**Hand-over: guarded indoor quadcopter for police searches**

I visited a police equipment buyer. Officers want to see inside a building before they enter. They need a small indoor quadcopter with its rotors guarded round the sides and a tilting camera.

- **Volume and cost:** 3,000 a year; works cost near €1,400.
- **Stowage:** a car compartment of 300 × 300 × 75 mm. At most 900 g with battery.
- **Flight:** 0.33 h (20 minutes) on a charge, drawing 260 W on average at 14.4 V. Full thrust at least 1.8 times the weight.
- **Battery:** under 100 Wh for carriage by air, and changed without tools in gloves. It charges in the aircraft from the cars' USB-C supplies (5 to 20 V) within 3 hours.
- **Picture:** their video system is approved with one camera module, which we must carry: 1 inch, 12.5 MP, 8 mm lens, 3.3 V and 0.8 W. It must look from straight up to straight down, and swing between them within a second.
- **Dark rooms:** it holds its place without satellite signals, and lights the way ahead, above and below.
- **Knocks:** 50 N rearward on the nose and 50 N inward on the side, without damage. The battery stays on under 35 N downward (a 10 g landing) and 85 N sideways (a bump at 1 m/s).
- **Upside down:** it must right itself.
- **Surroundings:** house dust; no rain.

We design, assemble and test in house, with a small machine shop, printers and an electronics bench. Our regular suppliers cover sheet metal, composites, extrusions, machining, springs, castings, rubber, circuit boards, plastics and finishing.

---

**1. Four-inch propellers suit the 300 mm slot**

At 785 g the aircraft weighs 0.785 × 9.81 = 7.7 N, so each rotor hovers at 1.9 N. The propellers are 101.6 mm across.

- Five-inch propellers lose. Half the width is 15.2 mm from the centre line to the blade tips, the propeller, and 13.2 mm for the guard and its gap: 2 × (15.2 + 127 + 13.2) = 311 mm.
- Three-inch ones lose on flight time. Ideal hover power goes with 1/diameter, so it rises by a third.

The axes stand 132 mm apart across and 105 mm along, which leaves 3.4 mm between front and rear tips. Five blades give more blade area in the same disc, so the rotor turns slower for its thrust.

**2. Motors hang under the arms**

Motors standing on the arms would put the arms in the fast outflow. Hung below, they leave the arms in the slower inflow, which also cools the motors.

The motor gives 2000 rpm/V, so 60 / (2π × 2000) = 0.0048 N m/A.

| | Current | Torque needed | Motor gives |
|---|---|---|---|
| Hover, 14,300 rpm | 6 A | 0.029 N m | 0.040 rated |
| Full, 20,000 rpm | 11.5 A | 0.055 N m | 0.058 peak |

Full speed needs 10 V of back-EMF and 11.5 × 0.22 = 2.5 V of drop, which the pack covers at its nominal 14.4 V, but not when it is nearly flat. Thrust is estimated at 2.2 N a rotor at 14,300 rpm, a little over the 1.9 N needed, and 4.3 N at 20,000 rpm. To right the aircraft the rotors reverse, so two M2 screws and a pilot hold each propeller; a central nut could unwind.

**3. The battery is also the landing skid**

Four 21700 cells of 3.6 V and 6 Ah hold 86.4 Wh. Cells of 5 Ah would hold 72 Wh and last 72/260 h = 16.6 minutes. Two rows of two make a pack 54 mm wide, finger grips apart, which reaches 12 mm under each row of discs. Four abreast would be over 86 mm wide and block far more of the wash. A pack on top would need separate legs.

The pack is lifted and slid 24 mm forward on four rails, until a sprung tongue drops into its notch.

- Downward: the cells' middle lies 10 mm ahead of the rear rails and 99 mm behind the front ones, so the rear pair takes 35 × 99/109 = 32 N. That is 16 N a rail, 0.9 mm from its root: 16 × 0.9 / (12 × 1.5²/6) ≈ 3 MPa.
- Sideways, one rear hook takes 85 × 99/109 = 77 N: 77 × 1 / (10.5 × 1.65²/6) ≈ 16 MPa. The hook's wall also spans an open window in the tray, and the push acts 17 mm below the rails; the bending and the roll that these cause are to be tested.

Four blades a pole at 7 A carry 28 A, against 17 A in hover; in bursts they carry 4 × 12 = 48 A, against 45 A at full thrust. That is close, so the contacts' heat is to be measured.

**4. One metal spine carries everything and cools it**

The processor and cellular modules give off 8 W. A moulded tub would need a separate heat sink and threaded inserts. An A380 casting is tub, sink and screw base in one. Two rows of eight fins hang below it, cut back about 3 mm clear of the propeller tips. How hot the modules get, above all once the rotors stop, is to be tested.

**5. Arms and guard brace each other**

Each arm carries two motors and rises in three levels, from root to motor pads and down to the guard. A flat carbon plate cannot do that, and formed laminate means hand lay-up, which the cost aim rules out. PPS-GF40, 3.5 mm thick, is moulded to shape.

- Thrust, with no help from the guard: 4.3 × 54 / (10.5 × 3.5²/6) ≈ 11 MPa in an inner limb.
- Side knock on the guard's rim at the arm's tip: 25 N a limb, 13 mm below the middle of the pads: 25 × 13 / (6.3 × 3.5²/6) + 1 ≈ 26 MPa.

The guard is one PA6-GF30 moulding with a flared lip; below the lip its wall passes about 4 mm outside the blade tips. Four separate rings lose: a 2.5 mm wall with 4 mm each side would push the axes from 105 to 112 mm apart. Four screws hold the guard to the spine and four to the arm tips.

**6. The nose takes knocks but keeps the picture still**

Two PA6-GF30 bumpers, 2.8 mm thick, reach 5.5 mm ahead of the navigation cameras' lens guards. A 50 N knock on one gives about 20 MPa in its narrow part.

Hover shakes at 14,300/60 = 238 Hz. A rigid mount would pass that to the cameras, so an aluminium bridge carries all three on silicone dampers. The head's natural frequency on them must lie well below 238 Hz, which a shake test has to show. Fingers on the floodlights catch the camera head after about 1.9 mm in a hard landing.

Two 180° cameras, 78 mm apart, give stereo for holding place. Each floodlight has two emitters forward, one up and one down.

**7. Tilt without gears**

A direct-drive gimbal motor turns the camera. With 35 g at 2 mm off the axis it needs 0.035 × 9.81 × 0.002 = 0.0007 N m, and has 0.005 rated. A geared servo would add backlash to the picture. A 684 bearing carries the other side on a hollow hub, whose 3 mm bore passes the camera's cable. A pin in a slot stops the travel at 119° each way; the controller uses 90°.

**8. Twelve motor leads are soldered**

The controllers limit each phase to 13 A. Plugs small enough for the space beside the arm's root carry under 5 A a contact. So the 20 AWG leads run under the inner limbs, through silicone grommets, into plated holes of the power board. Nose leads share one slit grommet and have plugs on the main board.

**Making it, 3,000 a year**

- Die-cast A380: spine, bridge, camera body, floodlight sinks. Drafted walls; only seats and holes are machined. Milling from solid would cost more each time.
- Moulded PA6-GF30: guard, bumpers, nose deck, tray, propellers.
- Moulded PC-ABS: covers, housings, pods; a V0 grade for the pack. Clear PC for the lamp covers.
- Moulded silicone: dampers, grommets, power button.
- Turned 6061: the hub, whose fits need a lathe.
- Copper tabs are blanked and the link laser-cut; pads are die-cut.
- Bought: motors, cameras, cells, modules, connectors, bearing, screws, printed label. Boards come reflowed.

**Putting it together**

1. Thermal pads, power board, main board and grommets go onto the spine.
2. Bumpers, then the guard with its pods.
3. The camera head is built apart, then hung by its dampers.
4. Floodlights, nose leads, nose deck.
5. Arms with their motors; solder the leads from below.
6. Cover with its cap and label, tail block, propellers, tray, battery.

Service: with the battery off, a propeller takes two screws; a motor takes four screws, three solder joints and the silicone that bonds its leads under the arm, with the tray off, and its new leads have to be threaded under the arm's root.

**Check against the brief**

- Size: met, 260.5 × 263 × 61.5 mm in 300 × 300 × 75. Mass: met, 785 g of 900.
- Voltage: met, 14.4 V. Power: to be tested; hover is estimated at 17 A × 14.4 V = 245 W.
- 20 minutes: missed, and still to be tested. 86.4/260 = 0.33 h empties the pack, so the full time leaves no landing reserve. The controller lands it before the pack is empty: with a tenth kept back, after 0.9 × 0.33 = 0.30 h, or 18 minutes. Before release it needs 21700 cells of at least 6/0.9 = 6.7 Ah, which leave that tenth to land on, but under 100/14.4 = 6.9 Ah; if none can give the current, I must ask the buyer whether a shorter flight will do.
- Under 100 Wh: met, 86.4. Change without tools: met by the latch; gloves to be tested.
- Charging from USB-C: to be tested at 20 V, where about 2.5 h is expected, but 2.5 × 6.9/6 = 2.9 h with cells of 6.9 Ah. Missed at 5 V and 9 V: 3 A gives 15 W or 27 W, so 5.8 h or 3.2 h at best. So each aircraft needs a 20 V, 3 A USB-C charger for the car's 12 V socket; it isn't in the model yet, it adds to the cost, and the buyer has still to agree to it.
- Thrust: to be tested on a stand; 17.2/7.7 = 2.2 expected against 1.8, but less from a nearly flat pack, which the test must include.
- Approved camera: met, the 1 inch, 12.5 MP, 8 mm module is fitted. Tilt: met, 90° each way lies within the stops, and 180° takes 0.6 s of the 1 s allowed at 300°/s, plus a little for starting and stopping.
- Light in three directions: met, with four emitters ahead, two up and two down; whether they are bright enough for the cameras is to be tried in a dark room. Holding place in the dark: to be tested.
- Nose, side and battery loads: in the sections worked out, 3 MPa in PC-ABS that bears about 50, 16 and 20 in moist PA6-GF30 that bears about 100, and 26 in PPS-GF40 that bears about 150, all less at weld lines; whole-aircraft knocks to be tested, above all on the guard away from the arms.
- Righting itself and dust: to be tested.
- Cost: not costed; before release the suppliers' prices and our own hours must be added up against €1,400. Casting, moulding and the moulded arms serve it.

Trade-offs I accept: the motors rely on the propellers' draught for cooling, which needs a heat test; the lead joints are handwork. One hazard stays open: the guard is open above and below, where fingers can reach the blades, as the brief asks for guarding round the sides only. I must ask the buyer whether a mesh is wanted there, which would cost thrust. Meanwhile a label on the cap and the instructions tell officers to touch the aircraft only once its rotors stand still, and then to switch the pack off first. The label lies in a recess, where it is not scraped when the aircraft lands upside down. The model doesn't have the larger cells yet: it still has those of 6 Ah.

design.py (build123d, millimetres) builds the pieces and their assembly, and ends with product, the parts list, where each made piece names the folder of its shop programs. Its other words: bodies: what moves as one, the first standing still; joins: how the copies of a body hold; joints: a tree, each at 0 in the pose drawn; stops: copies that meet at the end of a range; cables: drawn only; order: each copy with the way it comes from, and how far; show: about six seconds of the product at work; yearly: how many are made in a year; spec: the ratings, loads, sizes and flows of such a product; drives: what moves each axis; tools: tool points with their payload; balances: it walks, flies, swims or balances. Part 1 of 3:

FILE: design.py
"""Guarded indoor quadcopter with a tilting camera. Nose toward -y, origin between the rotors, z = 0 under the battery."""

import functools
import math
from collections import namedtuple

from build123d import *


CUT, KEEP = Mode.SUBTRACT, Mode.INTERSECT
SIDES = (1, -1)
DRAFT, CAST_DRAFT, SHUT_OFF = 1, 1.5, 4
CORNER_R = 0.65  # inside corners of thin mouldings

# Axes
ROTOR_X, ROTOR_Y = 66, 52.5
TILT_Y, TILT_Z, TILT_STOP = -119.5, 39.5, 119

# Chassis: a tub for the main board over two rows of cooling fins
FLOOR_Z, RIM_Z, TOP_Z, KEEL_Z = 41.5, 54, 57, 31.8
TUB_X, NECK_X, TUB_FRONT, NECK_Y, TUB_REAR = 17.5, 16.5, -78, -56, 76
TUB_WALL, TUB_FLOOR = 1.6, 1.5
FIN_FIRST, FIN_PITCH, FIN_COUNT, FIN_ROOT, FIN_GAP_R = 27, 4.6, 8, 1.7, 54
FIN_LAST = FIN_FIRST + (FIN_COUNT - 1) * FIN_PITCH
BAY = [(16.8, -24.6), (28.6, -13.2), (28.6, 13.2), (16.8, 24.6)]
WING_X, WING_Y, WING_SCREW, WING_RIB = 26.4, 12.4, (22.6, 8.8), (1.1, 3.2)
ROOT_SCREW_Y, COLLAR_D, COLLAR_H = 3, 4.2, 1.6
COVER_SCREWS = [(10.2, -59.6), (13.1, 71.4)]
BOARD_POSTS = [(9, -50), (9, 59.2)]
POWER_POSTS, POWER_POST_TOP = [(9.5, -18.5), (9.5, 18.5)], 45.2
GUARD_SCREWS = [(7, -73), COVER_SCREWS[1]]
CHEEK_SCREWS = [(-59.6, 47), (-73.6, 47)]
LEAD_SLOT, LEAD_SLOT_HALF, LEAD_SLOT_R, LEAD_PITCH, LEAD_ANGLE = (20.9, 15.8), (3.8, 1.8), 1.7, 2.4, 44
MOTOR_LEAD_D, LEAD_HOLE_D, LEAD_PAD_D = 1.6, 1.3, 1.9  # 20 AWG silicone leads with a tinned core of 1.0
GROMMET_SQUEEZE, GROMMET_FLANGE, GROMMET_LIP, GROMMET_MOUTH = 0.1, (2, 2.7), 0.6, (2, 1.2)
GROMMET_BARB, GROMMET_LAND, GROMMET_TIP, GROMMET_NOSE = (4.3, 1.6), 0.3, (3.6, 1.3), 1
STACK_Y, STACK, LOOM_Z, NOTCH_X, NOTCH_Z = 19, (5.7, 2), 53.1, 5.8, 49.6

# Arms: formed in three levels, as (x, top face) along the span
ARM_T, ROOT_Z, PAD_Z, TIP_Z, PAD_R = 3.5, 52, 60.5, 49.5, 12.3
ARM_LEVELS = [(10, ROOT_Z), (33, ROOT_Z), (48, PAD_Z), (83, PAD_Z), (117.5, TIP_Z), (135, TIP_Z)]
ARM_EDGE = [(17.8, 22.1, 1), (50.5, 48, 18), (72.3, 95.9, PAD_R + 0.2), (81.3, 36, 10), (127.2, 6.2, 2)]
ARM_WINDOW = [(26.7, 15.2, 1.5), (63, 47, 13), (79.3, 29.8, 15), (119.3, 3.2, 1.5)]
TIP_SCREW = (123.2, 4.4)
MOTOR_PCD, MOTOR_TWIST = 12, 10
SHAFT_RELIEF = (6, 0.6)

# Motor and propeller
BELL_D, BELL_TOP, BELL_END, STATOR_D, STATOR_TEETH, MAGNETS = 25, 3.8, 13.8, 20.6, 12, 14
SHAFT_D, PILOT_D, PROP_SCREW_R = 3, 1.5, 2.5
MOTOR_Z = PAD_Z - ARM_T
PROP_Z = MOTOR_Z - BELL_END
BLADES, HUB_R, HUB_H, HUB_WEB, BLADE_LAND, BLADE_CROWN = 5, 6.2, 9, 3.2, 0.7, 1.4
# radius, angle and drop of the trailing edge, angle and drop of the leading edge, thickness
BLADE = [(5.6, -18, 7.1, 51, 2.2, 3.8), (7, -8, 7.3, 48, 2, 3.2), (9, -3, 7.6, 47, 1.8, 2.7), (12, -1, 7.9, 46, 1.4, 2.3), (21, -2, 8.3, 39, 1.4, 1.7), (31, -2, 8.3, 29, 2.3, 1.5),
         (41, -3, 8.2, 19, 3.7, 1.3), (47, -4, 8, 13, 4.8, 1.2), (50.8, -4, 7.8, 8, 5.6, 1.1)]
REAR_PHASE = 4
PROP_GATE_R, PROP_GATE_D = 4.2, 2.8

# Guard: a flared duct wall; stations are (angle round the rotor, rim radius, rim height)
THROAT_R, LIP_R, LIP_Z = 54.5, 64, 46.5
SKIRT = [(-170, 32.4), (60, 32), (95, 29.8), (170, 29)]
TAIL_RUN = [(75, LIP_R, LIP_Z), (83, LIP_R, LIP_Z), (92, 63.8, 46.6), (101, 63.6, 47.1), (110, 63.7, 48.5), (118, 64.2, 50.7),
            (126, 65, 53.5), (133, 65, 56), (139, 62.6, 56.6), (145, 59, 56.6), (151, 57.9, 56.6), (158, 57.7, 56.6)]
NOSE_RUN = [(-112, LIP_R, LIP_Z), (-119, LIP_R, LIP_Z), (-126, LIP_R, 46.1), (-133, 63.8, 44.9), (-140, 63, 42.8), (-147, 61.4, 41.3),
            (-154, 59.4, 41.1), (-160, 58.4, 41.1), (-166, 58.2, 41.1)]
TONGUE_T, TAIL_Y, TAIL_END, TAIL_FLOOR, NOSE_BRIDGE = 2.5, 76.3, 100, 52, (-90, -66.5)
TAIL_BLOCK, TAIL_RIDGE = [(17.6, 82.8, 1), (18, 98, 2)], (15, 95, 1.2)

# Corner pods, along their own radius
POD_ANGLE, POD_W, POD_Z, POD_SEAT, POD_FACE, POD_CHAMFER, POD_JAW = 44, 15, (22.2, 55.6), 64.4, 68.8, 0.3, (31.8, 46.7)
DIPOLE = [(-2.4, 0.8), (3.6, 0.8), (3.6, 6.4), (1, 6.4), (1, 7.6), (3.6, 7.6), (3.6, 9.8), (1, 9.8), (1, 11), (5, 13.2), (5, 14.6), (-5, 14.6), (-5, 13.2), (-1, 11),
          (-1, 9.8), (-3.6, 9.8), (-3.6, 7.6), (-1, 7.6), (-1, 4.8), (1.8, 4.8), (1.8, 2.4), (-2.4, 2.4)]
POD_BLEND = [(10.8, -0.3), (9, 0.1), (7.7, 0.8), (6.8, 1.8), (6, 2.8)]  # angle from the pod's middle, swell of the duct wall
POD_WALL, POD_LEDGE, POD_TAPE, POD_SCREW_Z, POD_LEAD = 1.2, 1.1, 0.05, 41, (3.5, 34.6)

# Top cover, cap and nose
COVER = [(8, -69), (13, -63.4), (18.4, -63.4), (18.4, -22.2), (28.2, -14.6), (28.2, 14.6), (18.4, 22.2), (18.4, 73.8), (11.7, 81)]
COVER_BEVEL = (2, 30)
LOUVRES, LOUVRE_X, LOUVRE_DEPTH = [(-55, -46.6), (-43.8, -35.4), (35, 42.8), (46, 53.8), (57.2, 65)], 14.3, 1.7
CAP = [(8.2, -18.6), (13.8, -13.2), (13.8, 13.2), (8.2, 18.6)]
CAP_TOP, CAP_SEAT, CAP_SLOPE, CAP_WALL = 61.5, 0.6, 22, 1.2
LABEL, LABEL_T, LABEL_SEAT = (16, 29), 0.15, 0.2
USB_Y, USB_H, USB_MOUTH = 71.2, 8.5, (9.6, 3.8)  # USB-C receptacle 8.94 x 3.16
SPEAKER_D, SPEAKER_H = 18, 3.6
COVER_GATE_Y, COVER_GATE_D = 13, 4
CAP_GATE_Y, TAIL_GATE_Y, BEZEL_GATE_X, GATE_RELIEF = -18, 84.8, 9.6, (3, 0.6)
CHEEK_T = 2.8
CHEEK_RUN = [(-50, 16), (-76.5, 16), (-88.5, 22.3), (-99, 22.3), (-145, 19.8)]
CHEEK_EDGE = [(-56.4, 43, 2), (-56.4, 53.8, 1), (-63.6, 53.8), (-63.6, TOP_Z), (-137, TOP_Z, 2), (-142, 49.4, 1.5), (-140.8, 47.4, 1.5),
              (-133.6, 44), (-133.2, 50, 1), (-103, 49.6, 6), (-86.5, 43, 4)]
DECK_SCREW, DECK_RECESS, DECK_REAR, DECK_KNEE, DECK_FRONT, DECK_SKIRT = (-95, 51.6), (3.3, 2.9, 0.4), -63.6, -73, -90.6, 48.8

# Dampers, stereo bridge and navigation cameras
DAMPER_NECK, DAMPER_GRIP, DAMPER_SQUEEZE, DAMPER_BALL, DAMPER_TAIL = 2.6, 2, 0.2, 5.4, 7.7
DAMPER_BEAD, DAMPER_BEAD_H, DAMPER_TAIL_D = 3.7, 2, 2.4
FRONT_DAMPER, REAR_DAMPER_Y, EYE_Z = (22.4, -130.8), -100.2, 44
BAND_R, BAND_T, BAND_END, BAND_H, WEB_Y = 66, 3, 55, 15, -94.8
LUG_X, LUG_T, LUG_R, PIVOT_PILOT, PIVOT_SCREW = 24.8, 2.5, 7.2, 4, (-3, 4.2)
NAV_X, NAV_Z, NAV_HALF, NAV_FRONT, NAV_IN, NAV_LENS = 39, 39, 7.9, -133.6, 27.6, 11
NAV_SCREW_X, NAV_RECESS_Y = 52.2, -125.2
NAV_BACK_SCREW, NAV_BACK_SEAT, NAV_LEAD, LUG_SEAT_Y = (31, 34.8), -107, (32, 41.5), -111
NAV_BODY, NAV_SEAT_Y, NAV_POST, NAV_HEAD_Y = 5.5, -119.3, (3.6, 4.2), -114.2
BUSH_D, BUSH_BORE = 4.9, 3.4

# Main camera, about the tilt axis
CAM_FRONT, CAM_REAR, CAM_BACK_T = -10.8, 8, 1.5
CAM_FACE, CAM_TAIL, CAM_SEAT_X = (16.8, 11.2), (17.5, 12.3), 17
BEZEL, BEZEL_T, LENS_X, WINDOW_D = (13.5, 10), 1.2, -2.1, 15
BOSS_D, CAM_SEAT_D = 16, 16.5
BACK_RELIEF_D = 17
CAM_ROOM_X, BARREL_D, BACK_SCREW, ROTOR_SCREW_R = 13, 13.6, (15.1, 8.6), 2.8
SENSOR_BOSS, SENSOR_FLANGE, SENSOR_PEG = (6.4, 7.2), 2, 2
IDLER_BEARING, STOP_R, STOP_PIN, STOP_SLOT = (4, 9, 4), 6.1, 1.5, (2, 1.7)
IDLER_BORE = 3  # passes a Hirose DF36 micro-coaxial plug, which needs 2.8

# Floodlights
LAMP_X, LAMP_Z, LAMP_FACE, LAMP_FLANGE, LAMP_HALF, LAMP_SLOPE = 68.2, 38.2, -123.9, -117.2, 3.7, 6
LAMP_IN, LAMP_OUT, LAMP_FRONT, LAMP_H, LAMP_WALL = 59.2, 75, -128.4, 8.6, 1.1
LAMP_FIN_RUN, LAMP_FIN_PITCH, LED_PITCH, LAMP_BOARD_T = ((77, -127), (88.6, -104)), 2.8, 4.8, 0.8
LAMP_SCREWS, LAMP_SCREW_Z, LAMP_LEAD_X, LAMP_PAD = (64.2, 76.4), 39, 61.2, (5, 2.1)
LAMP_SPOT_D, LAMP_SPOT_R = 2.8, 61.2
CATCH_X, CATCH_Y, CATCH_Z = 51, -120.4, (27.2, 29.4)

# Tray and battery
TRAY_Z, TRAY_X, TRAY_FRONT, TRAY_REAR, TRAY_WALL, TRAY_STEP = 30, 16.8, -69, 65, 1.5, (0.8, 40.2)
LATCH_X, LATCH_Y, LATCH_END, LATCH_BARB, LATCH_PLAY = 9, 102.5, 110, 1.6, 0.4
LATCH_T, LATCH_ROOT, LATCH_RIB_Y, LATCH_THUMB, LATCH_LIFT = 2.4, 62.5, 84, 4.5, 2.2
KEEPER_Y, KEEPER_D, KEEPER_HEAD, KEEPER_CUP = 96, 4.4, 7, (32.3, 33.8)
TRAY_BAY_Y = 25.1  # the end walls stand clear of the power board
TRAY_WINDOWS, TRAY_WINDOW_X = [(-45, -27), (27, 43)], 10
RAILS, RAIL_X, RAIL_T, RAIL_PLAY, PACK_STROKE = [(-65, -53), (44, 56)], 15, 1.5, 0.1, 24
HOOK_FOOT, HOOK_STOP, HOOK_RAMP, STOP_ROOM = 24.8, 3, 4, (0.4, 0)
PACK_PAD, PACK_PAD_Y, PACK_PAD_T, PACK_PAD_SEAT = (20, 8), (-60, 50), 1.5, 0.8  # squeezed to 1
CELL_D, CELL_L, CELL_X, CELL_FRONT, STRIP_T = 21.6, 70.2, 15, -31, 0.3  # 21700 cells
WRAP_T, WRAP_ARC, BARRIER_T, BARRIER_L = 0.25, (105, 190), 1.5, 13
PACK_R, PACK_WALL, PACK_TOP, RIDGE_X = 12.2, 1.3, 29.8, 13.4
PACK_TOE, PACK_NOSE, PACK_REAR = -57, (-79, 24), 121
PACK_ROOF, PACK_ROOFS = [(21.4, 22.4), (12.6, 29.3)], [(-48.4, -8), (62, 130)]
GRIP_X, GRIP_Y = 33.6, (26, 39)
PLUG_X, PLUG_Y, PLUG_Z, PLUG_NECK, PLUG_BLADE, PLUG_HORN, WELL_FRONT = 11.2, 3.2, 24.6, (6.5, 34), 5, 7.5, -46
PLUG_WAYS, PLUG_TAILS, SOCKET_X = range(-9, 10, 2), range(-5, 6, 2), 10
BUTTON_Y, BUTTON_D, SWITCH_H = 114.6, 5.6, 1.9

# Boards
BOARD_T, MAIN_Z, POWER_Z, PACK_BOARD_Z = 1.2, 47, 38.3, 23.2
MAIN_BOARD = [(15, -54.5, 2), (15, 66.5, 2), (9.6, 66.5, 1), (9.6, 73.6, 1)]
POWER_BOARD = [(15.6, -23, 1), (26.6, -12.4, 1), (26.6, 12.4, 1), (15.6, 23, 1)]
PACK_BOARD, PACK_SCREWS = [(11.2, 4, 1), (11.2, 118.6, 1)], [(0, 17), (0, 85)]
PACK_LEAD_X, PACK_TAPS, SOCKET_Y = 7, [(-2.6, 56), (0, 56), (2.6, 56)], (3.9, 11.6)
MAIN_PLUGS = {"microphone": (-10, -34.6), "speaker": (-9, -20), "left antenna": (3, -48), "right antenna": (-3, -48), "left lamp": (3.1, -34.6), "right lamp": (-3.1, -34.6),
              "tilt": (10, -34.6), "hall": (7.6, -28.8), "main camera": (-6, -28.8), "left camera": (7.2, -40.4), "right camera": (-7.2, -40.4)}
MODULE, MODULE_Y = (26, 21, 3), (-34.5, 38)
THERMAL_PAD, THERMAL_STRIP, PAD_T, FET_Y = (24, 17), (51, 4.5), 1.25, 9  # pads are squeezed to 1

Hole = namedtuple("Hole", "at along d depth tap thread sink ream", defaults=(0, 0, 0, 0))
UP, DOWN, FORE, AFT = (0, 0, 1), (0, 0, -1), (0, -1, 0), (0, 1, 0)
TAP_DRILL = {1.6: 1.25, 2: 1.6, 2.5: 2.05}
SINK = {1.6: 3.1, 2: 4.5, 2.5: 5.6}


def slope(degrees):
    return math.tan(math.radians(degrees))


def polar(r, degrees):
    return r * math.cos(math.radians(degrees)), r * math.sin(math.radians(degrees))


def spot(u, v, w, axis):
    """The point (u, v) of a section at w along the axis. X: (y, z); Y: (x, z); Z: (x, y)."""
    return Vector({"X": (w, u, v), "Y": (u, w, v), "Z": (u, v, w)}[axis])


def both(half):
    """A symmetric outline from its +x half."""
    return [*half, *((-c[0], *c[1:]) for c in reversed(half))]


def fore_and_aft(half):
    return [*half, *((c[0], -c[1], *c[2:]) for c in reversed(half))]


def pairs(places):
    return [(s * x, y) for x, y in places for s in SIDES]


def rect(u0, u1, v0, v1, r=0):
    return [(u0, v0, r), (u1, v0, r), (u1, v1, r), (u0, v1, r)]


def centred(half, r, by=0):
    return rect(-half[0] - by, half[0] + by, -half[1] - by, half[1] + by, r)


def grown(corners, by):
    """The outline moved outward by so much."""
    points = [Vector(c[:2]) for c in corners]
    way = math.copysign(1, sum(a.cross(b).Z for a, b in zip(points, points[1:] + points[:1])))
    out = []
    for k, (p, c) in enumerate(zip(points, corners)):
        m, n = ((b - a).normalized().cross(Vector(0, 0, way)) for a, b in ((points[k - 1], p), (p, points[(k + 1) % len(points)])))
        q = p + (m + n) * (by / (1 + m.dot(n)))
        out.append((q.X, q.Y, *c[2:]))
    return out


def sketch(corners, at=0, axis="Z"):
    """A face from corners (u, v) or (u, v, radius)."""
    points, turns = [spot(c[0], c[1], at, axis) for c in corners], []
    for k, (p, c) in enumerate(zip(points, corners)):
        r = c[2] if len(c) > 2 else 0
        a, b = (points[k - 1] - p).normalized(), (points[(k + 1) % len(points)] - p).normalized()
        half = math.radians(a.get_angle(b)) / 2
        turns.append((p + a * (r / math.tan(half)), p + (a + b).normalized() * (r / math.sin(half) - r), p + b * (r / math.tan(half))) if r else (p,))
    edges = []
    for turn, following in zip(turns, turns[1:] + turns[:1]):
        if len(turn) == 3:
            edges.append(Edge.make_three_point_arc(*turn))
        if (following[0] - turn[-1]).length > 1e-6:
            edges.append(Edge.make_line(turn[-1], following[0]))
    return Face(Wire(edges))


def prism(corners, start, end, draft=0, axis="Z", mode=Mode.ADD):
    """Extrudes the outline from start to end, narrowing by the draft."""
    way, face = spot(0, 0, end - start, axis), sketch(corners, start, axis)
    if face.normal_at().dot(way) < 0:
        face = sketch(corners[::-1], start, axis)
    return extrude(face, way.length, dir=way.normalized(), taper=draft, mode=mode)


def turned(profile, at=(0, 0, 0), along=UP, mode=Mode.ADD):
    """Revolves a profile of (radius, distance along the axis)."""
    return revolve(Plane(at, z_dir=along) * sketch(profile, 0, "Y"), Axis(at, along), mode=mode)


def post(u, v, d, start, end, draft=0, axis="Z", mode=Mode.ADD):
    length = abs(end - start)
    return turned([(0, 0), (d / 2, 0), (d / 2 - length * slope(draft), length), (0, length)], spot(u, v, start, axis), spot(0, 0, end - start, axis), mode)


def ring(outer, inner, start, end, mode=Mode.ADD):
    return turned(rect(inner / 2, outer / 2, start, end), mode=mode)


def tapped(at, along, size, thread, through=0):
    """A tapped hole: blind, or drilled through so much metal."""
    return Hole(at, along, TAP_DRILL[size], through or thread + 1, size, thread)


def clearance(at, along, size, depth, sunk=False):
    return Hole(at, along, round(size + 0.2, 1), depth, sink=SINK[size] * sunk)


def bore(holes):
    """Cuts drilled, tapped and countersunk holes; depth is that of the full diameter."""
    for h in holes:
        r = (h.ream or h.d) / 2
        mouth = [(h.sink / 2 + 1, -1), (r, h.sink / 2 - r)] if h.sink else [(h.tap / 2, -1), (h.tap / 2, h.thread), (r, h.thread)] if h.tap else [(r, -1)]
        turned([(0, -1), *mouth, (r, h.depth), (0, h.depth + r * slope(31))], h.at, h.along, CUT)


def edges_at(part, z, inside):
    """The edges that lie at this height, with their middles where inside(|x|, y) holds."""
    return part.edges().filter_by(lambda edge: all(abs((edge @ t).Z - z) < 0.01 for t in (0, 0.5, 1)) and inside(abs((edge @ 0.5).X), (edge @ 0.5).Y))


def edges_near(part, *points):
    """The edge nearest to each point, and to its mirror image."""
    return list(dict.fromkeys(part.edges().sort_by_distance((s * x, y, z))[0] for x, y, z in points for s in SIDES))


def mirrored(shape):
    with BuildPart() as other:
        add(shape)
        mirror(about=Plane.YZ, mode=Mode.REPLACE)
    return other.part


def round_rotor(r, x):
    """y of the point ahead of the front rotor that lies at radius r."""
    return -ROTOR_Y - math.sqrt(r * r - (x - ROTOR_X) ** 2)


# ---------------------------------------------------------------- spine

TUB = both([(NECK_X, TUB_FRONT, 2), (NECK_X, NECK_Y), (TUB_X, NECK_Y + 1.5), (TUB_X, TUB_REAR, 2)])
WING_SCREWS = pairs([(WING_SCREW[0], s * WING_SCREW[1]) for s in SIDES])
ROOT_SCREWS = pairs([(WING_SCREW[0], s * ROOT_SCREW_Y) for s in SIDES])
CHASSIS_HOLES = [
    *(tapped((x, y, RIM_Z), DOWN, 2.5, 3.6) for x, y in pairs(COVER_SCREWS)),
    *(tapped((x, y, ROOT_Z - ARM_T + COLLAR_H), DOWN, 2.5, 6, through=ROOT_Z - ARM_T + COLLAR_H - FLOOR_Z) for x, y in WING_SCREWS),
    *(tapped((x, y, ROOT_Z - ARM_T), DOWN, 2.5, 5.2, through=ROOT_Z - ARM_T - FLOOR_Z) for x, y in ROOT_SCREWS),
    *(tapped((x, y, MAIN_Z), DOWN, 2, 4.5) for x, y in pairs(BOARD_POSTS)),
    *(tapped((x, y, KEEL_Z), UP, 2, 5) for x, y in pairs(BOARD_POSTS)),
    *(tapped((x, y, POWER_Z + BOARD_T), UP, 2, 3.5, through=POWER_POST_TOP - POWER_Z - BOARD_T) for x, y in pairs(POWER_POSTS)),
    *(tapped((x, y, FLOOR_Z), UP, 2, 4.2) for x, y in pairs(GUARD_SCREWS)),
    *(tapped((s * NECK_X, y, z), (-s, 0, 0), 2, 4.2) for y, z in CHEEK_SCREWS for s in SIDES)]


def lead_places(sx, sy):
    """The three plated holes in the power board that one motor's leads are soldered into."""
    dx, dy = polar(LEAD_PITCH, -LEAD_ANGLE)
    return [(sx * (LEAD_SLOT[0] + k * dx), sy * (LEAD_SLOT[1] + k * dy)) for k in (-1, 0, 1)]


def slot_place(sx, sy):
    """Where a motor's leads pass the chassis' floor, with y toward the motor."""
    return Pos(sx * LEAD_SLOT[0], sy * LEAD_SLOT[1], FLOOR_Z) * Rot(0, 0, 90 - 90 * sy - sx * sy * LEAD_ANGLE)


def lead_slot(sx, sy):
    return slot_place(sx, sy) * prism(centred(LEAD_SLOT_HALF, LEAD_SLOT_R), 0, TUB_FLOOR, CAST_DRAFT, mode=Mode.PRIVATE)


def grommet_bores():
    """One for each lead, with a flared mouth"""
    r, top, (mouth, depth) = MOTOR_LEAD_D / 2, TUB_FLOOR + GROMMET_LIP, GROMMET_MOUTH
    profile = [(0, -GROMMET_NOSE), (r, -GROMMET_NOSE), (r, top - depth), (mouth / 2, top), (0, top)]
    return [turned(profile, (k * LEAD_PITCH, 0, 0), mode=Mode.PRIVATE) for k in (-1, 0, 1)]


def make_motor_grommet():
    """Snaps into its slot from above; the slot squeezes it onto a motor's three leads, so that they don't flex at the solder"""
    top = TUB_FLOOR + GROMMET_LIP
    barb, tip = (centred(half, half[1] - 0.1) for half in (GROMMET_BARB, GROMMET_TIP))
    with BuildPart() as grommet:
        prism(centred(LEAD_SLOT_HALF, LEAD_SLOT_R + GROMMET_SQUEEZE, GROMMET_SQUEEZE), 0, top)
        prism(centred(GROMMET_FLANGE, 0.7), TUB_FLOOR, top)
        prism(barb, 0, -GROMMET_LAND)
        loft([sketch(barb, -GROMMET_LAND), sketch(tip, -GROMMET_NOSE)], ruled=True)
        add(grommet_bores(), mode=CUT)
    return grommet.part


LOOM_FLANGE_Y = TUB_FRONT + 0.2


def make_loom_grommet():
    """Slides down the chassis' front notch and grips the nose leads, which go in by its slit; the deck squeezes it"""
    front, rear, top = LOOM_FLANGE_Y, TUB_FRONT + TUB_WALL + 0.1, RIM_Z + 0.5
    with BuildPart() as grommet:
        prism(both([(NOTCH_X + 0.1, NOTCH_Z, 0.8), (NOTCH_X + 0.4, top)]), front, rear, axis="Y")
        prism(rect(-NOTCH_X - 1, NOTCH_X + 1, NOTCH_Z, top, 0.8), front, front - 0.8, axis="Y")
        for s in SIDES:
            prism(rect(s * (NOTCH_X - 1.2), s * (NOTCH_X + 1), NOTCH_Z + 2.2, top - 0.5, 0.5), rear, rear + 0.8, axis="Y")
        prism(rect(0.5 - NOTCH_X, NOTCH_X - 0.5, NOTCH_Z + 0.5, NOTCH_Z + 1.9, 0.6), front - 1, rear + 1, axis="Y", mode=CUT)
        prism(rect(-0.3, 0.3, NOTCH_Z + 1, top + 1), front - 1, rear + 1, axis="Y", mode=CUT)
    return grommet.part


def seat_pocket(s):
    """Lightens the chassis under an arm's seat"""
    return prism(rect(s * 16.9, s * 20.1, -6.4, 6.4, 1.2), FLOOR_Z, 46.5, 4, mode=Mode.PRIVATE)


def make_chassis(machined=True):
    floor = FLOOR_Z + TUB_FLOOR
    with BuildPart() as chassis:
        prism(TUB, FLOOR_Z, RIM_Z, CAST_DRAFT)
        prism(both([(x, y, 1) for x, y in BAY]), FLOOR_Z, floor, CAST_DRAFT)
        for s in SIDES:
            prism(rect(s * 12, s * WING_X, -WING_Y, WING_Y, 3), FLOOR_Z, ROOT_Z - ARM_T, CAST_DRAFT)
            for y in (-WING_SCREW[1], 0, WING_SCREW[1]):
                prism(rect(s * (WING_X - 2), s * (WING_X + WING_RIB[0]), y - WING_RIB[1] / 2, y + WING_RIB[1] / 2, 0.8), FLOOR_Z, ROOT_Z - ARM_T, CAST_DRAFT)
        # Collars that locate the arms
        for x, y in WING_SCREWS:
            turned([(0, 0), (COLLAR_D / 2, 0), (COLLAR_D / 2 - 0.04, COLLAR_H - 0.3), (COLLAR_D / 2 - 0.3, COLLAR_H), (0, COLLAR_H)], (x, y, ROOT_Z - ARM_T))
        prism([(*c[:2], c[2] and 1.2) if len(c) > 2 else c for c in grown(TUB, -TUB_WALL)], RIM_Z, floor, 2, mode=CUT)
        for s in SIDES:
            add(seat_pocket(s), mode=CUT)
            # Bosses along the walls
            (x, y), (rear_x, rear_y) = COVER_SCREWS
            prism([(s * (x - 3), y - 2.9, 2.8), (s * 15.9, y - 2.9), (s * 15.9, y + 2.9), (s * (x - 3), y + 2.9, 2.8)], floor - 0.5, RIM_Z, 2)
            prism([(s * (rear_x - 3), rear_y - 3, 2.8), (s * 16.8, rear_y - 3), (s * 16.8, TUB_REAR - 0.8), (s * (rear_x - 3), TUB_REAR - 0.8)], floor - 0.5, RIM_Z, 2)
            x, y = GUARD_SCREWS[0]
            prism([(s * (x - 2.6), y + 2.4, 2.4), (s * 15.9, y + 2.4), (s * 15.9, TUB_FRONT + 0.8), (s * (x - 2.6), TUB_FRONT + 0.8)], floor - 0.5, 49.5, 2)
            # Fins, cut back round the propeller discs, on a central web
            for k in range(FIN_COUNT):
                y = FIN_FIRST + k * FIN_PITCH
                x = min(ROTOR_X - math.sqrt(FIN_GAP_R ** 2 - (y - ROTOR_Y) ** 2), TRAY_X - 0.3)
                prism(rect(-x, x, s * y - FIN_ROOT / 2, s * y + FIN_ROOT / 2), FLOOR_Z, KEEL_Z, CAST_DRAFT)
            prism(rect(-1.1, 1.1, s * FIN_FIRST, s * FIN_LAST), FLOOR_Z, KEEL_Z, CAST_DRAFT)
            for sy in SIDES:
                add(lead_slot(s, sy), mode=CUT)
        for x, y in pairs(BOARD_POSTS):
            post(x, y, 5, floor - 0.5, MAIN_Z, 2)
            post(x, y, 5.2, FLOOR_Z, KEEL_Z, CAST_DRAFT)
            prism(rect(x - 1.9, x + 1.9, y - FIN_PITCH, min(y + FIN_PITCH, FIN_LAST)), FLOOR_Z, KEEL_Z, CAST_DRAFT)
        for x, y in pairs(POWER_POSTS):
            post(x, y, 5, floor - 0.5, POWER_POST_TOP, 3)
            post(x, y, 4.8, FLOOR_Z, POWER_Z + BOARD_T, 3)
        # Ways for the boards' stacking plug and for the leads to the nose
        prism([(x, STACK_Y + y, r) for x, y, r in centred(STACK, 1, 0.6)], floor + 0.2, FLOOR_Z - 0.2, 3, mode=CUT)
        prism(both([(NOTCH_X, NOTCH_Z, 0.8), (NOTCH_X + 0.3, RIM_Z + 1)]), TUB_FRONT - 1, TUB_FRONT + 2.6, axis="Y", mode=CUT)
        if machined:
            bore(CHASSIS_HOLES)
    return chassis.part


def land_pocket(s):
    """Room for the heads of an arm's root screws"""
    return prism(rect(s * (WING_SCREW[0] - 3.1), s * (WING_SCREW[0] + 3.1), -ROOT_SCREW_Y - 3, ROOT_SCREW_Y + 3, 2), ROOT_Z, TOP_Z - 1.8, 2, mode=Mode.PRIVATE)


def make_top_cover():
    drop, bevel = COVER_BEVEL
    sides = both([(COVER[2][0], -90), *COVER[3:7], (COVER[7][0], 100)])
    with BuildPart() as cover:
        prism(sides, RIM_Z, TOP_Z - drop)
        prism(sides, TOP_Z - drop, TOP_Z, bevel)
        prism(both(COVER), RIM_Z, TOP_Z, mode=KEEP)
        for s in SIDES:
            # Lands that bear on the arm roots
            prism(fore_and_aft([(s * 17.8, 21.4), (s * 27.4, 14)]), RIM_Z, ROOT_Z)
            add(land_pocket(s), mode=CUT)
            prism(both([(LOUVRE_X, s * 31.8, 0.6), (LOUVRE_X, s * 19.2, 0.4), (8.2, s * 24.2)]), TOP_Z, TOP_Z - LOUVRE_DEPTH, 8, mode=CUT)
            # Ribs that locate it in the tub
            for y in (-42, 42):
                prism(rect(s * 14.5, s * 15.7, y - 8, y + 8), RIM_Z, RIM_Z - 1.5, 3)
        for y0, y1 in LOUVRES:
            prism(rect(-LOUVRE_X, LOUVRE_X, y0, y1, 0.6), TOP_Z, TOP_Z - LOUVRE_DEPTH, 8, mode=CUT)
        prism(grown(both(CAP), 0.2), TOP_Z, TOP_Z - CAP_SEAT, mode=CUT)
        # Pad under the cap that takes the gate
        post(0, COVER_GATE_Y, COVER_GATE_D + 0.6, TOP_Z - CAP_SEAT, TOP_Z, 15)
        # Relief under the cap's gate mark
        prism(rect(-GATE_RELIEF[0] / 2, GATE_RELIEF[0] / 2, CAP_GATE_Y - 0.7, CAP_GATE_Y + 1.3, 0.6), TOP_Z - CAP_SEAT, TOP_Z - CAP_SEAT - GATE_RELIEF[1], 5, mode=CUT)
        # Seat of the speaker
        post(0, 0, SPEAKER_D + 3, RIM_Z, RIM_Z - 0.4, 30)
        post(0, 0, SPEAKER_D + 0.2, TOP_Z, RIM_Z + 1, mode=CUT)
        post(0, 0, SPEAKER_D - 3, TOP_Z, RIM_Z - 1, mode=CUT)
        prism(rect(-USB_MOUTH[0] / 2, USB_MOUTH[0] / 2, USB_Y - USB_MOUTH[1] / 2, USB_Y + USB_MOUTH[1] / 2, 1.4), TOP_Z, RIM_Z, mode=CUT)
        prism(rect(-1.3, 1.3, COVER[0][1] - 1, COVER[0][1] + 2.2, 0.6), TOP_Z, TOP_Z - 1.4, mode=CUT)
        bore(clearance((x, y, TOP_Z), DOWN, 2.5, 6, True) for x, y in pairs(COVER_SCREWS) + WING_SCREWS)
    return cover.part


def cap_room(wall):
    with BuildPart(mode=Mode.PRIVATE) as room:
        prism(grown(both(CAP), -wall / math.cos(math.radians(CAP_SLOPE))), TOP_Z - CAP_SEAT, CAP_TOP - wall, CAP_SLOPE)
        fillet(room.edges().filter_by(lambda edge: edge.center().Z > TOP_Z), CORNER_R)
    return room.part


def make_cap():
    with BuildPart() as cap:
        prism(both(CAP), TOP_Z - CAP_SEAT, TOP_Z + 0.6)
        prism(both(CAP), TOP_Z + 0.6, CAP_TOP, CAP_SLOPE)
        add(cap_room(CAP_WALL), mode=CUT)
        # Recess of the warning label
        prism(centred([size / 2 for size in LABEL], 1, 0.2), CAP_TOP, CAP_TOP - LABEL_SEAT, mode=CUT)
        for s in SIDES:
            # Sound scoops over the speaker
            loft([sketch(rect(s * 10.6, s * 16, -5.5, 5.5), TOP_Z + 2), sketch(rect(s * 9.4, s * 16, -8.5, 8.5), CAP_TOP + 0.2)], ruled=True, mode=CUT)
    return cap.part


def make_tail_block():
    (x, foot, high), front, (edge, rear, _) = TAIL_RIDGE, TAIL_BLOCK[0][1], TAIL_BLOCK[1]
    with BuildPart() as ridge:
        # A rim that rises from the front corners to the rear edge
        prism([(front + 1, TOP_Z), (rear - 0.9, TOP_Z + high), (rear - 0.3, TOP_Z)], -edge, edge, axis="X")
        prism(both([(edge - 0.6, TOP_Z), (edge - 1.6, TOP_Z + high + 0.1)]), front, rear, axis="Y", mode=KEEP)
        prism(both([(x + 3.1, front), (x + 0.9, foot + 2)]), TOP_Z + high, TOP_Z, 45, mode=CUT)
    with BuildPart() as block:
        prism(both(TAIL_BLOCK), RIM_Z, TOP_Z)
        add(ridge.part)
        prism(both([(2.6, 86.4), (6, 93.8)]), TOP_Z, TOP_Z - LOUVRE_DEPTH, 8, mode=CUT)
        for s in SIDES:
            prism([(s * 5.4, 87.4), (s * 14.6, 87.4), (s * 14.6, 93.8), (s * 8.2, 93.8)], TOP_Z, TOP_Z - LOUVRE_DEPTH, 8, mode=CUT)
        prism(both([(6, TOP_Z + high / 2), (6.8, TOP_Z + high + 0.2)]), foot, rear, axis="Y", mode=CUT)
    return block.part


def motor_screws(sy):
    return [(ROTOR_X + x, sy * (ROTOR_Y + y)) for x, y in (polar(MOTOR_PCD / 2, 90 * k - MOTOR_TWIST) for k in range(4))]


def arm_level(drop):
    """The arm's section along its span, so far under its top face."""
    return [(x, z - drop, 0 if k in (0, 5) else 8) for k, (x, z) in enumerate(ARM_LEVELS)]


def shaft_reliefs():
    """Pockets under the pads, over the turning ends of the motors' shafts"""
    return [post(ROTOR_X, s * ROTOR_Y, SHAFT_RELIEF[0], MOTOR_Z, MOTOR_Z + SHAFT_RELIEF[1], 5, mode=Mode.PRIVATE) for s in SIDES]


def make_arm():
    with BuildPart() as arm:
        prism(fore_and_aft(ARM_EDGE), TIP_Z - ARM_T - 1, PAD_Z + 1, DRAFT)
        prism(fore_and_aft(ARM_WINDOW), PAD_Z + 1, TIP_Z - ARM_T - 1, DRAFT, mode=CUT)
        prism(arm_level(0) + arm_level(ARM_T)[::-1], -80, 80, axis="Y", mode=KEEP)
        add(shaft_reliefs(), mode=CUT)
        for s in SIDES:
            bore(clearance((x, y, PAD_Z), DOWN, 2, 5, True) for x, y in motor_screws(s))
            bore([clearance((TIP_SCREW[0], s * TIP_SCREW[1], TIP_Z), DOWN, 2, 5, True), clearance((WING_SCREW[0], s * ROOT_SCREW_Y, ROOT_Z), DOWN, 2.5, 5),
                  Hole((WING_SCREW[0], s * WING_SCREW[1], ROOT_Z), DOWN, COLLAR_D + 0.1, 5)])
    return arm.part


CHEEK_X, DECK_X = CHEEK_RUN[0][1] + CHEEK_T, CHEEK_RUN[2][1]
DECK_HEAD_X = DECK_X + CHEEK_T - DECK_RECESS[2]
EYE_HOLE = Hole((*FRONT_DAMPER, EYE_Z), UP, DAMPER_NECK, 3)


def cheek_run(out):
    return [(x + out, y, 0 if k in (0, 4) else 3) for k, (y, x) in enumerate(CHEEK_RUN)]


@functools.cache
def make_cheek_left(machined=True):
    with BuildPart() as cheek:
        prism(CHEEK_EDGE, 10, 30, axis="X")
        prism(cheek_run(0) + cheek_run(CHEEK_T)[::-1], 40, 60, mode=KEEP)
        prism([(10, FLOOR_Z), (NECK_X, FLOOR_Z), (NECK_X - 17 * slope(CAST_DRAFT), FLOOR_Z + 17), (10, FLOOR_Z + 17)], TUB_FRONT, -50, axis="Y", mode=CUT)
        x, y = FRONT_DAMPER
        prism([(x - 2.8, y - 3.4), (x + 2.8, y - 3.4, 1.5), (x + 2.8, y + 2.7, 2), (x - 2.8, y + 2.7, 2)], EYE_Z, EYE_Z + DAMPER_GRIP)
        bore(clearance((CHEEK_X, y, z), (-1, 0, 0), 2, 4, True) for y, z in CHEEK_SCREWS)
        prism([(DECK_SCREW[0] + y, DECK_SCREW[1] + z, r) for y, z, r in centred(DECK_RECESS, 1.4)], DECK_X + CHEEK_T, DECK_HEAD_X, 10, "X", CUT)
        bore([clearance((DECK_HEAD_X, *DECK_SCREW), (-1, 0, 0), 2, 4, True)])
        if machined:
            bore([EYE_HOLE])
    return cheek.part


def make_cheek_right():
    return mirrored(make_cheek_left())


DECK_HOLES = [Hole((s * DECK_X, *DECK_SCREW), (-s, 0, 0), 1.6, 5.2) for s in SIDES]


def strut_pocket(s):
    return prism([(s * 16.8, DECK_FRONT + 3.2), (s * 20.8, DECK_FRONT - 0.4), (s * 20.8, DECK_FRONT - 1.8), (s * 16.8, DECK_FRONT + 0.2)], RIM_Z, RIM_Z - 2.8, 2, mode=Mode.PRIVATE)


def make_nose_deck(machined=True):
    tongue_y = COVER[0][1]
    with BuildPart() as deck:
        prism([(DECK_REAR, RIM_Z), (DECK_REAR, TOP_Z), (DECK_KNEE, TOP_Z, 10), (DECK_FRONT, RIM_Z), (DECK_FRONT, RIM_Z - 1.8), (TUB_FRONT - 2, RIM_Z)], -15.9, 15.9, axis="X")
        prism(grown(both(COVER), 0.2), RIM_Z - 1, TOP_Z + 1, mode=CUT)
        prism(rect(-6.5, 6.5, tongue_y - 2.5, tongue_y + 3), RIM_Z, RIM_Z - 1.4)
        prism(both([(16, DECK_FRONT + 0.4), (16, DECK_FRONT - 1.6)]), RIM_Z, DECK_SKIRT, DRAFT)
        for s in SIDES:
            # Struts out to the cheeks
            prism([(s * 14.6, DECK_FRONT - 1.4), (s * 15.4, DECK_FRONT + 5), (s * 17, DECK_FRONT + 5), (s * DECK_X, DECK_FRONT + 0.4), (s * DECK_X, DECK_SCREW[0] - 3.2), (s * 17, DECK_SCREW[0] - 2.2)], RIM_Z, DECK_SKIRT + 0.4, 0.6)
            add(strut_pocket(s), mode=CUT)
        prism(both([(6.8, DECK_FRONT - 1), (3.2, REAR_DAMPER_Y - 3.8, 3.6)]), RIM_Z, RIM_Z - DAMPER_GRIP)
        turned([(2.4, 0), (3.3, 0), (3.2, 0.5), (2.5, 0.5)], (0, REAR_DAMPER_Y, RIM_Z))
        post(0, REAR_DAMPER_Y, DAMPER_NECK, RIM_Z, DECK_SKIRT, mode=CUT)
        # Microphone groove and port
        prism(rect(-1.3, 1.3, TUB_FRONT - 1, tongue_y), TOP_Z, TOP_Z - 1.6, mode=CUT)
        prism(rect(-1.3, 1.3, DECK_FRONT + 1.4, TUB_FRONT - 0.5), TOP_Z, DECK_SKIRT, mode=CUT)
        post(0, DECK_KNEE - 1.2, 1.2, TOP_Z, RIM_Z - 1, mode=CUT)
        if machined:
            bore(DECK_HOLES)
    return deck.part


# ---------------------------------------------------------------- guard

DUCT_FOOT = 28


def radial(y, degrees):
    """The upright plane through the rotor axis at y, with x pointing outward."""
    c, s = polar(1, degrees)
    return Plane((ROTOR_X, y, 0), x_dir=(c, s, 0), z_dir=(s, -c, 0))


def duct_curves(rim_r, rim_z):
    """Points up the bell mouth and up the outside of the duct wall."""
    flare, high = (rim_r - THROAT_R - 2.5) / 7, rim_z - DUCT_FOOT
    inside = [(THROAT_R + r + f * flare, DUCT_FOOT + h * high) for r, f, h in ((-0.1, 0, 0), (0.2, 0.5, 0.42), (0.45, 2.1, 0.71), (0.7, 4.5, 0.91), (1.1, 7, 1))]
    outside = [(THROAT_R + r + f * flare, DUCT_FOOT + h * (high - 1.8)) for r, f, h in ((1.6, 0, 0), (1.9, 1, 0.28), (2.2, 2.7, 0.56), (2.4, 4.8, 0.8), (2.5, 7, 1))]
    return inside, outside


def curve(points):
    return Edge.make_spline([Vector(p) for p in points], parameters=list(range(len(points))))


def closed(edges):
    """A face from edges that follow each other, with straight lines between them."""
    out = []
    for edge, following in zip(edges, edges[1:] + edges[:1]):
        out.append(edge)
        if (following @ 0 - edge @ 1).length > 1e-6:
            out.append(Edge.make_line(edge @ 1, following @ 0))
    return Face(Wire(out))


def duct_wall(rim_r, rim_z):
    inside, outside = duct_curves(rim_r, rim_z)
    return closed([curve(inside), Edge.make_three_point_arc(inside[-1], (rim_r - 0.45, rim_z - 0.25), (rim_r, rim_z - 1)), curve(outside[::-1])])


def under_lip(rim_r, rim_z):
    """What lies outside the middle of the duct wall and under its rim."""
    middle = [((a + c) / 2, (b + d) / 2) for (a, b), (c, d) in zip(*duct_curves(rim_r, rim_z))]
    middle[0], middle[-1] = (middle[0][0], DUCT_FOOT - 2), (rim_r - 0.8, rim_z - 1.4)
    return closed([curve(middle), Edge.make_line((rim_r + 3, rim_z - 1.4), (rim_r + 6.5, DUCT_FOOT - 2))])


def front_arc(face, start, sweep):
    return Solid.revolve(radial(-ROTOR_Y, start) * face, sweep, Axis((ROTOR_X, -ROTOR_Y, 0), UP))


@functools.cache
def duct(section):
    """One side of the guard from tail to nose, of the given section."""
    plain = section(LIP_R, LIP_Z)
    with BuildPart() as side:
        extrude(radial(-ROTOR_Y, 0) * plain, 2 * ROTOR_Y, dir=AFT)
        revolve(radial(ROTOR_Y, 0) * plain, Axis((ROTOR_X, ROTOR_Y, 0), UP), TAIL_RUN[0][0])
        add(front_arc(plain, NOSE_RUN[0][0], -NOSE_RUN[0][0]))
        loft([radial(ROTOR_Y, angle) * section(r, z) for angle, r, z in TAIL_RUN])
        loft([radial(-ROTOR_Y, angle) * section(r, z) for angle, r, z in NOSE_RUN])
    return side.part


def pod_place(s):
    return Pos(s * ROTOR_X, -ROTOR_Y) * Rot(0, 0, -90 + s * (90 - POD_ANGLE))

def skirt_cut(mode):
    """All that lies under the guard's lower edge, which drops toward the tail."""
    return prism([*SKIRT, (170, 0), (-170, 0)], -170, 170, axis="X", mode=mode)


def lamp_screw_y(x):
    return round(round_rotor(THROAT_R + 1.9, x), 1)


def guard_holes(s):
    pod_at, pod_in = ((pod_place(s) * Pos(r, 0, POD_SCREW_Z)).position for r in (POD_SEAT, POD_SEAT - 1))
    return [Hole(tuple(pod_at), tuple(pod_in - pod_at), 1.6, 5.6), *(clearance((s * x, lamp_screw_y(x), LAMP_SCREW_Z), FORE, 2, 7, True) for x in LAMP_SCREWS)]


KEEPER_HOLE = Hole((0, KEEPER_Y, KEEL_Z), UP, 1.6, 5.8)


def seat_cores():
    """The pockets that core out a pod's seat from below"""
    return [pod_place(1) * prism(rect(57.7, POD_SEAT - 1.6, s * 2, s * (POD_W / 2 - 2.1)), DUCT_FOOT, LIP_Z - 1.5, DRAFT, mode=Mode.PRIVATE) for s in SIDES]


def swollen_wall(swell):
    """The duct wall's section, swollen below its rim, which stays just inside the wall."""
    inside, outside = duct_curves(LIP_R, LIP_Z)
    upper = [(r + dr - swell * out, z + dz + swell * up) for (r, z), (dr, dz, out, up) in zip(inside, ((0.5, 1, 0, 0), (0.5, 0, 0, 0), (0, 0, 0.15, 0.5), (0, 0, 0.35, 0.35), (0.2, -0.4, 0, 0)))]
    lower = [(r + dr + swell * out, z + dz - swell * down) for (r, z), (dr, dz, out, down) in zip(outside, ((0, 1, 0.9, 0), (0, 0, 0.95, 0.2), (0, 0, 0.9, 0.4), (0, 0, 0.6, 0.4), (-0.5, 0.3, 0, 0)))]
    return closed([curve(upper), curve(lower[::-1])])


def lead_way(s):
    """Through the side of a pod's seat, for the antenna's lead"""
    return prism(rect(THROAT_R + 2, THROAT_R + 5.4, s * 3, s * POD_W), DUCT_FOOT, POD_LEAD[1] + 1, DRAFT, mode=Mode.PRIVATE)


def pod_blend(s):
    with BuildPart() as blend:
        loft([radial(-ROTOR_Y, s * angle - POD_ANGLE) * swollen_wall(swell) for angle, swell in POD_BLEND])
        if s < 0:
            add(pod_place(1) * lead_way(s), mode=CUT)
    return blend.part


def pod_seat():
    """The ribbed block that a pod is screwed to: drafted down under the lip and up above it."""
    outside = pod_place(1).inverse() * front_arc(under_lip(LIP_R, LIP_Z), -POD_ANGLE - 15, 30)
    half = POD_W / 2 - 0.4
    with BuildPart() as ribs:
        prism(rect(THROAT_R, POD_SEAT, -half, half), LIP_Z, DUCT_FOOT, 0.6)
        for s in SIDES:
            prism(rect(THROAT_R - 3, POD_SEAT - 1.6, s * 2, s * (half - 1.7)), DUCT_FOOT, LIP_Z - 3, DRAFT, mode=CUT)
            # Way for the antenna's lead
            add(lead_way(s), mode=CUT)
            prism(rect(THROAT_R + 6, POD_SEAT + 1, s * (POD_LEAD[0] - 1), s * (POD_LEAD[0] + 1)), DUCT_FOOT, POD_LEAD[1] + 1, DRAFT, mode=CUT)
        add(outside, mode=KEEP)
    with BuildPart() as seat:
        prism(rect(THROAT_R + 1.8, POD_SEAT + 0.1, -half - 0.1, half + 0.1), 38, LIP_Z + 0.1, DRAFT)
        add(outside, mode=CUT)
        add(ribs.part)
    return pod_place(1) * seat.part


def seat_relief():
    """The recess in the outer wall under an arm's seat."""
    return prism(rect(122.6, 135, -13, 13, 1), DUCT_FOOT, 41, 2, mode=Mode.PRIVATE)


def arm_seat():
    with BuildPart() as seat:
        loft([sketch(rect(119.6, 132, -36, 36, 2), DUCT_FOOT), sketch(rect(120, 132, -8.4, 8.4, 2), TIP_Z - ARM_T)], ruled=True)
        extrude(radial(-40, 0) * under_lip(LIP_R, LIP_Z), 80, dir=AFT, mode=CUT)
        prism(rect(ROTOR_X + LIP_R - 1, 140, -40, 40), 20, 60, mode=CUT)
    return seat.part


@functools.cache
def make_guard(machined=True):
    tongue_z = FLOOR_Z - TONGUE_T
    with BuildPart() as side:
        add(duct(duct_wall))
        add(pod_seat())
        add([pod_blend(s) for s in SIDES])
        add(arm_seat())
        prism(rect(118, 127.5, -8, 8), TIP_Z - ARM_T, TOP_Z, mode=CUT)
        add([seat_relief(), *seat_cores()], mode=CUT)
        prism([(TAIL_Y - 0.25, 25), (TAIL_Y + 0.35, 60), (60, 60), (60, 25)], 0, 30, axis="X", mode=CUT)
        skirt_cut(CUT)
        for s in SIDES:
            post(TIP_SCREW[0], s * TIP_SCREW[1], 3, TIP_Z, 40, mode=CUT)
    with BuildPart() as nose:
        prism(rect(-26, 26, *NOSE_BRIDGE), tongue_z, FLOOR_Z)
        for s in SIDES:
            post(s * ROTOR_X, -ROTOR_Y, 2 * THROAT_R + 5, 30, 50, mode=CUT)
    with BuildPart() as guard:
        add([side.part, mirrored(side.part), nose.part])
        # Tail deck, its bulkhead and the tongue under the chassis
        prism(both([(15.4, TAIL_Y + 0.3), (18.9, 84), (20.2, 93), (20.2, TAIL_END, 3)]), TAIL_FLOOR, TOP_Z, DRAFT)
        prism([(TAIL_Y + 0.1, tongue_z), (TAIL_Y + 2.3, tongue_z), (TAIL_Y + 2.8, RIM_Z - 1), (TAIL_Y + 0.35, RIM_Z - 1)], -15.5, 15.5, axis="X")
        prism(both([(15.6, 68.6, 2.6), (15.6, TAIL_Y + 1)]), tongue_z, FLOOR_Z)
        # Keeper of the battery latch, which moves between this rib and the head of a screw in the boss
        post(0, KEEPER_Y, KEEPER_D + 0.4, TAIL_FLOOR, KEEL_Z, 0.6)
        prism(rect(-5, 5, KEEPER_Y - 1, KEEPER_Y + 1), TAIL_FLOOR, KEEPER_CUP[1] + LATCH_LIFT, 0.8)
        prism(grown(both(COVER), 0.2), RIM_Z, TOP_Z + 1, mode=CUT)
        prism(grown(both(TAIL_BLOCK), 0.15), RIM_Z, TOP_Z + 1, mode=CUT)
        # Relief under the tail block's gate mark
        post(0, TAIL_GATE_Y, GATE_RELIEF[0], RIM_Z, RIM_Z - GATE_RELIEF[1], 5, mode=CUT)
        bore(clearance((x, y, FLOOR_Z), DOWN, 2, 3) for x, y in pairs(GUARD_SCREWS))
        if machined:
            bore([*guard_holes(1), *guard_holes(-1), KEEPER_HOLE])
    return guard.part


def pod_body(wall):
    """The pod's outside, or its room behind walls of that thickness."""
    (low, high), (under, over), half = POD_Z, POD_JAW, POD_W / 2 - wall
    side = [(POD_FACE + 5, low - 0.1), (POD_FACE + 5, high + 0.1), (61, high - 0.2), (56, over + 1), (56, under - 1), (61.5, low + 0.2)]
    with BuildPart() as body:
        prism(rect(-half, half, low - 0.1 + wall, high + 0.1 - wall, 1.8 - wall), POD_FACE, 55, CAST_DRAFT, "X")
        prism(grown(side, -wall) if wall else grown(side, 0.15), -10, 10, axis="Y", mode=KEEP)
        floor = POD_SEAT + 1.25 * wall
        prism([(floor, under - wall), (floor, over + wall), (50, over + wall + 0.25), (50, under - wall - 0.25)], -10, 10, axis="Y", mode=CUT)
    return body.part


def pod_panel(gap):
    return rect(-POD_W / 2 + 1.15 + gap, POD_W / 2 - 1.15 - gap, POD_Z[0] + 1.1 + gap, POD_Z[1] - 1.1 - gap, 1)


POD_REBATE = POD_FACE - POD_WALL - POD_TAPE


def pod_room():
    """The pod's inside: the face's rebate, and the room behind the ledge that its tape lies on."""
    with BuildPart() as room:
        add(pod_body(POD_WALL + 0.2))
        prism(pod_panel(POD_LEDGE), POD_FACE, 55, CAST_DRAFT, "X", KEEP)
        prism(pod_panel(0), POD_FACE, POD_REBATE, axis="X")
    return room.part


def pry_notch():
    """Underneath, to lift the face off"""
    return prism(rect(-1.5, 1.5, POD_Z[0] - 1, POD_Z[0] + 1.5), POD_FACE, POD_REBATE, axis="X", mode=Mode.PRIVATE)


def make_pod():
    y, z = POD_LEAD
    with BuildPart() as pod:
        add(pod_body(0))
        chamfer(pod.faces().sort_by(Axis.X)[-1].outer_wire().edges(), POD_CHAMFER)
        add([pod_room(), pry_notch()], mode=CUT)
        bore([clearance((POD_SEAT + 1.75, 0, POD_SCREW_Z), (-1, 0, 0), 2, 3, True)])
        # Slots that pass the antenna's U.FL plug, and in which its lead turns
        for s in SIDES:
            prism(rect(s * (y - 1.5), s * (y + 1.5), z - 1.2, z + 2.8, 1), POD_REBATE, POD_SEAT - 1, axis="X", mode=CUT)
    return pod.part


def make_pod_face():
    with BuildPart() as face:
        prism(pod_panel(0.1), POD_FACE - POD_WALL, POD_FACE, axis="X")
        # Relief of the antenna's two arms
        for s in SIDES:
            prism([(y, sum(POD_Z) / 2 + s * z) for y, z in DIPOLE], POD_FACE, POD_FACE - 0.2, axis="X", mode=CUT)
    return face.part


# ---------------------------------------------------------------- floodlights

LAMP_HOLES = [tapped((x, round(round_rotor(LAMP_SPOT_R, x), 1), LAMP_SCREW_Z), FORE, 2, 4.2) for x in LAMP_SCREWS]


def duct_room(out=0):
    """The duct and all inside it, where a floodlight sits."""
    outside = [(r + out, z) for r, z in duct_curves(LIP_R, LIP_Z)[1]]
    return front_arc(closed([curve(outside), Edge.make_line((LIP_R + out, 60), (30, 60)), Edge.make_line((30, 10), (outside[0][0], 10))]), -125, 90)


def lamp_pocket():
    return prism(rect(66.6, 73.8, LAMP_Z - 1.6, LAMP_Z + 2.8, 1.5), -106, LAMP_FACE + 2, 2.5, "Y", Mode.PRIVATE)


def lamp_spots():
    """Cast flats in the curved seat, on which the drill starts square"""
    return [turned([(0, 0), (LAMP_SPOT_D / 2, 0), (LAMP_SPOT_D / 2 + 3 * slope(5), 3), (0, 3)], hole.at, AFT, Mode.PRIVATE) for hole in LAMP_HOLES]


def lamp_groove():
    """The way of the antenna's lead behind a floodlight"""
    z = POD_LEAD[1]
    return front_arc(sketch([(55, 5), (59.8, 5), (59.8, z + 0.7), (55, z + 1)]), -125, 90)


@functools.cache
def make_lamp_sink_left(machined=True):
    (x0, y0), (x1, y1) = LAMP_FIN_RUN
    rear, rise = -100, LAMP_HALF + (LAMP_FLANGE - LAMP_FACE) * slope(LAMP_SLOPE)
    with BuildPart() as fins:
        prism([(LAMP_OUT, y0 - 1, 0.5), (x0 - 0.3, y0 - 1, 0.5), (x0, y0), (x1, y1), (x1, rear), (LAMP_OUT + 0.3, rear), (LAMP_OUT - 0.3, LAMP_FLANGE + 0.75)], 20, 50)
        prism([(rear, LAMP_Z - 8.1), (rear, LAMP_Z + 7.4), (y0 - 2, LAMP_Z + 6.9), (y0 - 2, LAMP_Z - 7.6)], 60, 100, axis="X", mode=KEEP)
        for k in range(-2, 3):
            z = LAMP_Z - 0.35 + k * LAMP_FIN_PITCH
            roots = ((x0 + 0.2, y0 - 1, 0.66), (x0 + 0.6, y0 + 8, 0.55), (x1 - 3.2, y1 + 1, 0.5))
            loft([sketch([(x, z - h), (x, z + h), (x + 6, z + h + 0.5), (x + 6, z - h - 0.5)], y, "Y") for x, y, h in roots], ruled=True, mode=CUT)
    with BuildPart() as sink:
        prism([(LAMP_FACE, LAMP_Z - LAMP_HALF), (LAMP_FACE, LAMP_Z + LAMP_HALF), (LAMP_FLANGE, LAMP_Z + rise), (rear, LAMP_Z + rise - 0.7), (rear, LAMP_Z - rise + 0.7), (LAMP_FLANGE, LAMP_Z - rise)], 55, LAMP_OUT + 1, axis="X")
        prism([(62.2, LAMP_FACE - 1), (80, LAMP_FACE - 1), (80, rear), (62.3, rear), (61.9, LAMP_FLANGE + 0.75)], 20, 50, mode=KEEP)
        prism(rect(LAMP_IN, LAMP_OUT + 1, LAMP_Z - LAMP_H, LAMP_Z + 5.8, 1), LAMP_FLANGE, LAMP_FLANGE + 1.5, axis="Y")
        add(fins.part)
        # Finger under the stereo bridge's end, which stops the camera head before its dampers let go
        finger = rect(CATCH_X, LAMP_IN + 3, *CATCH_Z, 0.6)
        prism(finger, LAMP_FLANGE, CATCH_Y, CAST_DRAFT, "Y")
        prism(finger, LAMP_FLANGE, LAMP_FLANGE + 1.5, axis="Y")
        prism(rect(LAMP_IN - 2.5, LAMP_IN + 9, CATCH_Z[0], LAMP_Z - LAMP_H + 1.5, 0.6), LAMP_FLANGE, LAMP_FLANGE + 1.5, axis="Y")
        add(duct_room(), mode=CUT)
        add([lamp_pocket(), lamp_groove(), *lamp_spots()], mode=CUT)
        # Way for the lamp's lead
        prism(rect(LAMP_IN - 1, LAMP_LEAD_X + 0.5, LAMP_Z - 1, LAMP_Z + 1), LAMP_FLANGE - 0.1, LAMP_FLANGE + 2, axis="Y", mode=CUT)
        if machined:
            bore(LAMP_HOLES)
    return sink.part


def make_lamp_sink_right():
    return mirrored(make_lamp_sink_left())


def lamp_hood(wall, draft):
    return prism(rect(LAMP_IN + wall, LAMP_OUT + 6, LAMP_Z - LAMP_H + wall, LAMP_Z + LAMP_H - wall, 2 - wall), LAMP_FLANGE, LAMP_FRONT + wall, draft, "Y", Mode.PRIVATE)


def lamp_room():
    """The cover's inside, which leans enough for the core to shut off past its open end"""
    return lamp_hood(LAMP_WALL, 3)


@functools.cache
def make_lamp_cover_left():
    with BuildPart() as cover:
        add(lamp_hood(0, 2))
        add(lamp_room(), mode=CUT)
        prism([(LAMP_OUT, LAMP_FRONT - 1), (90, LAMP_FRONT - 1), (90, LAMP_FLANGE + 0.75), (LAMP_OUT - 0.35, LAMP_FLANGE + 0.75)], 20, 50, mode=CUT)
    return cover.part


def make_lamp_cover_right():
    return mirrored(make_lamp_cover_left())


LAMP_BOARD, FLOOD_BOARD = rect(-6, 6, -LAMP_HALF, LAMP_HALF, 0.6), rect(-6, 6, -3.3, 3.3, 0.6)
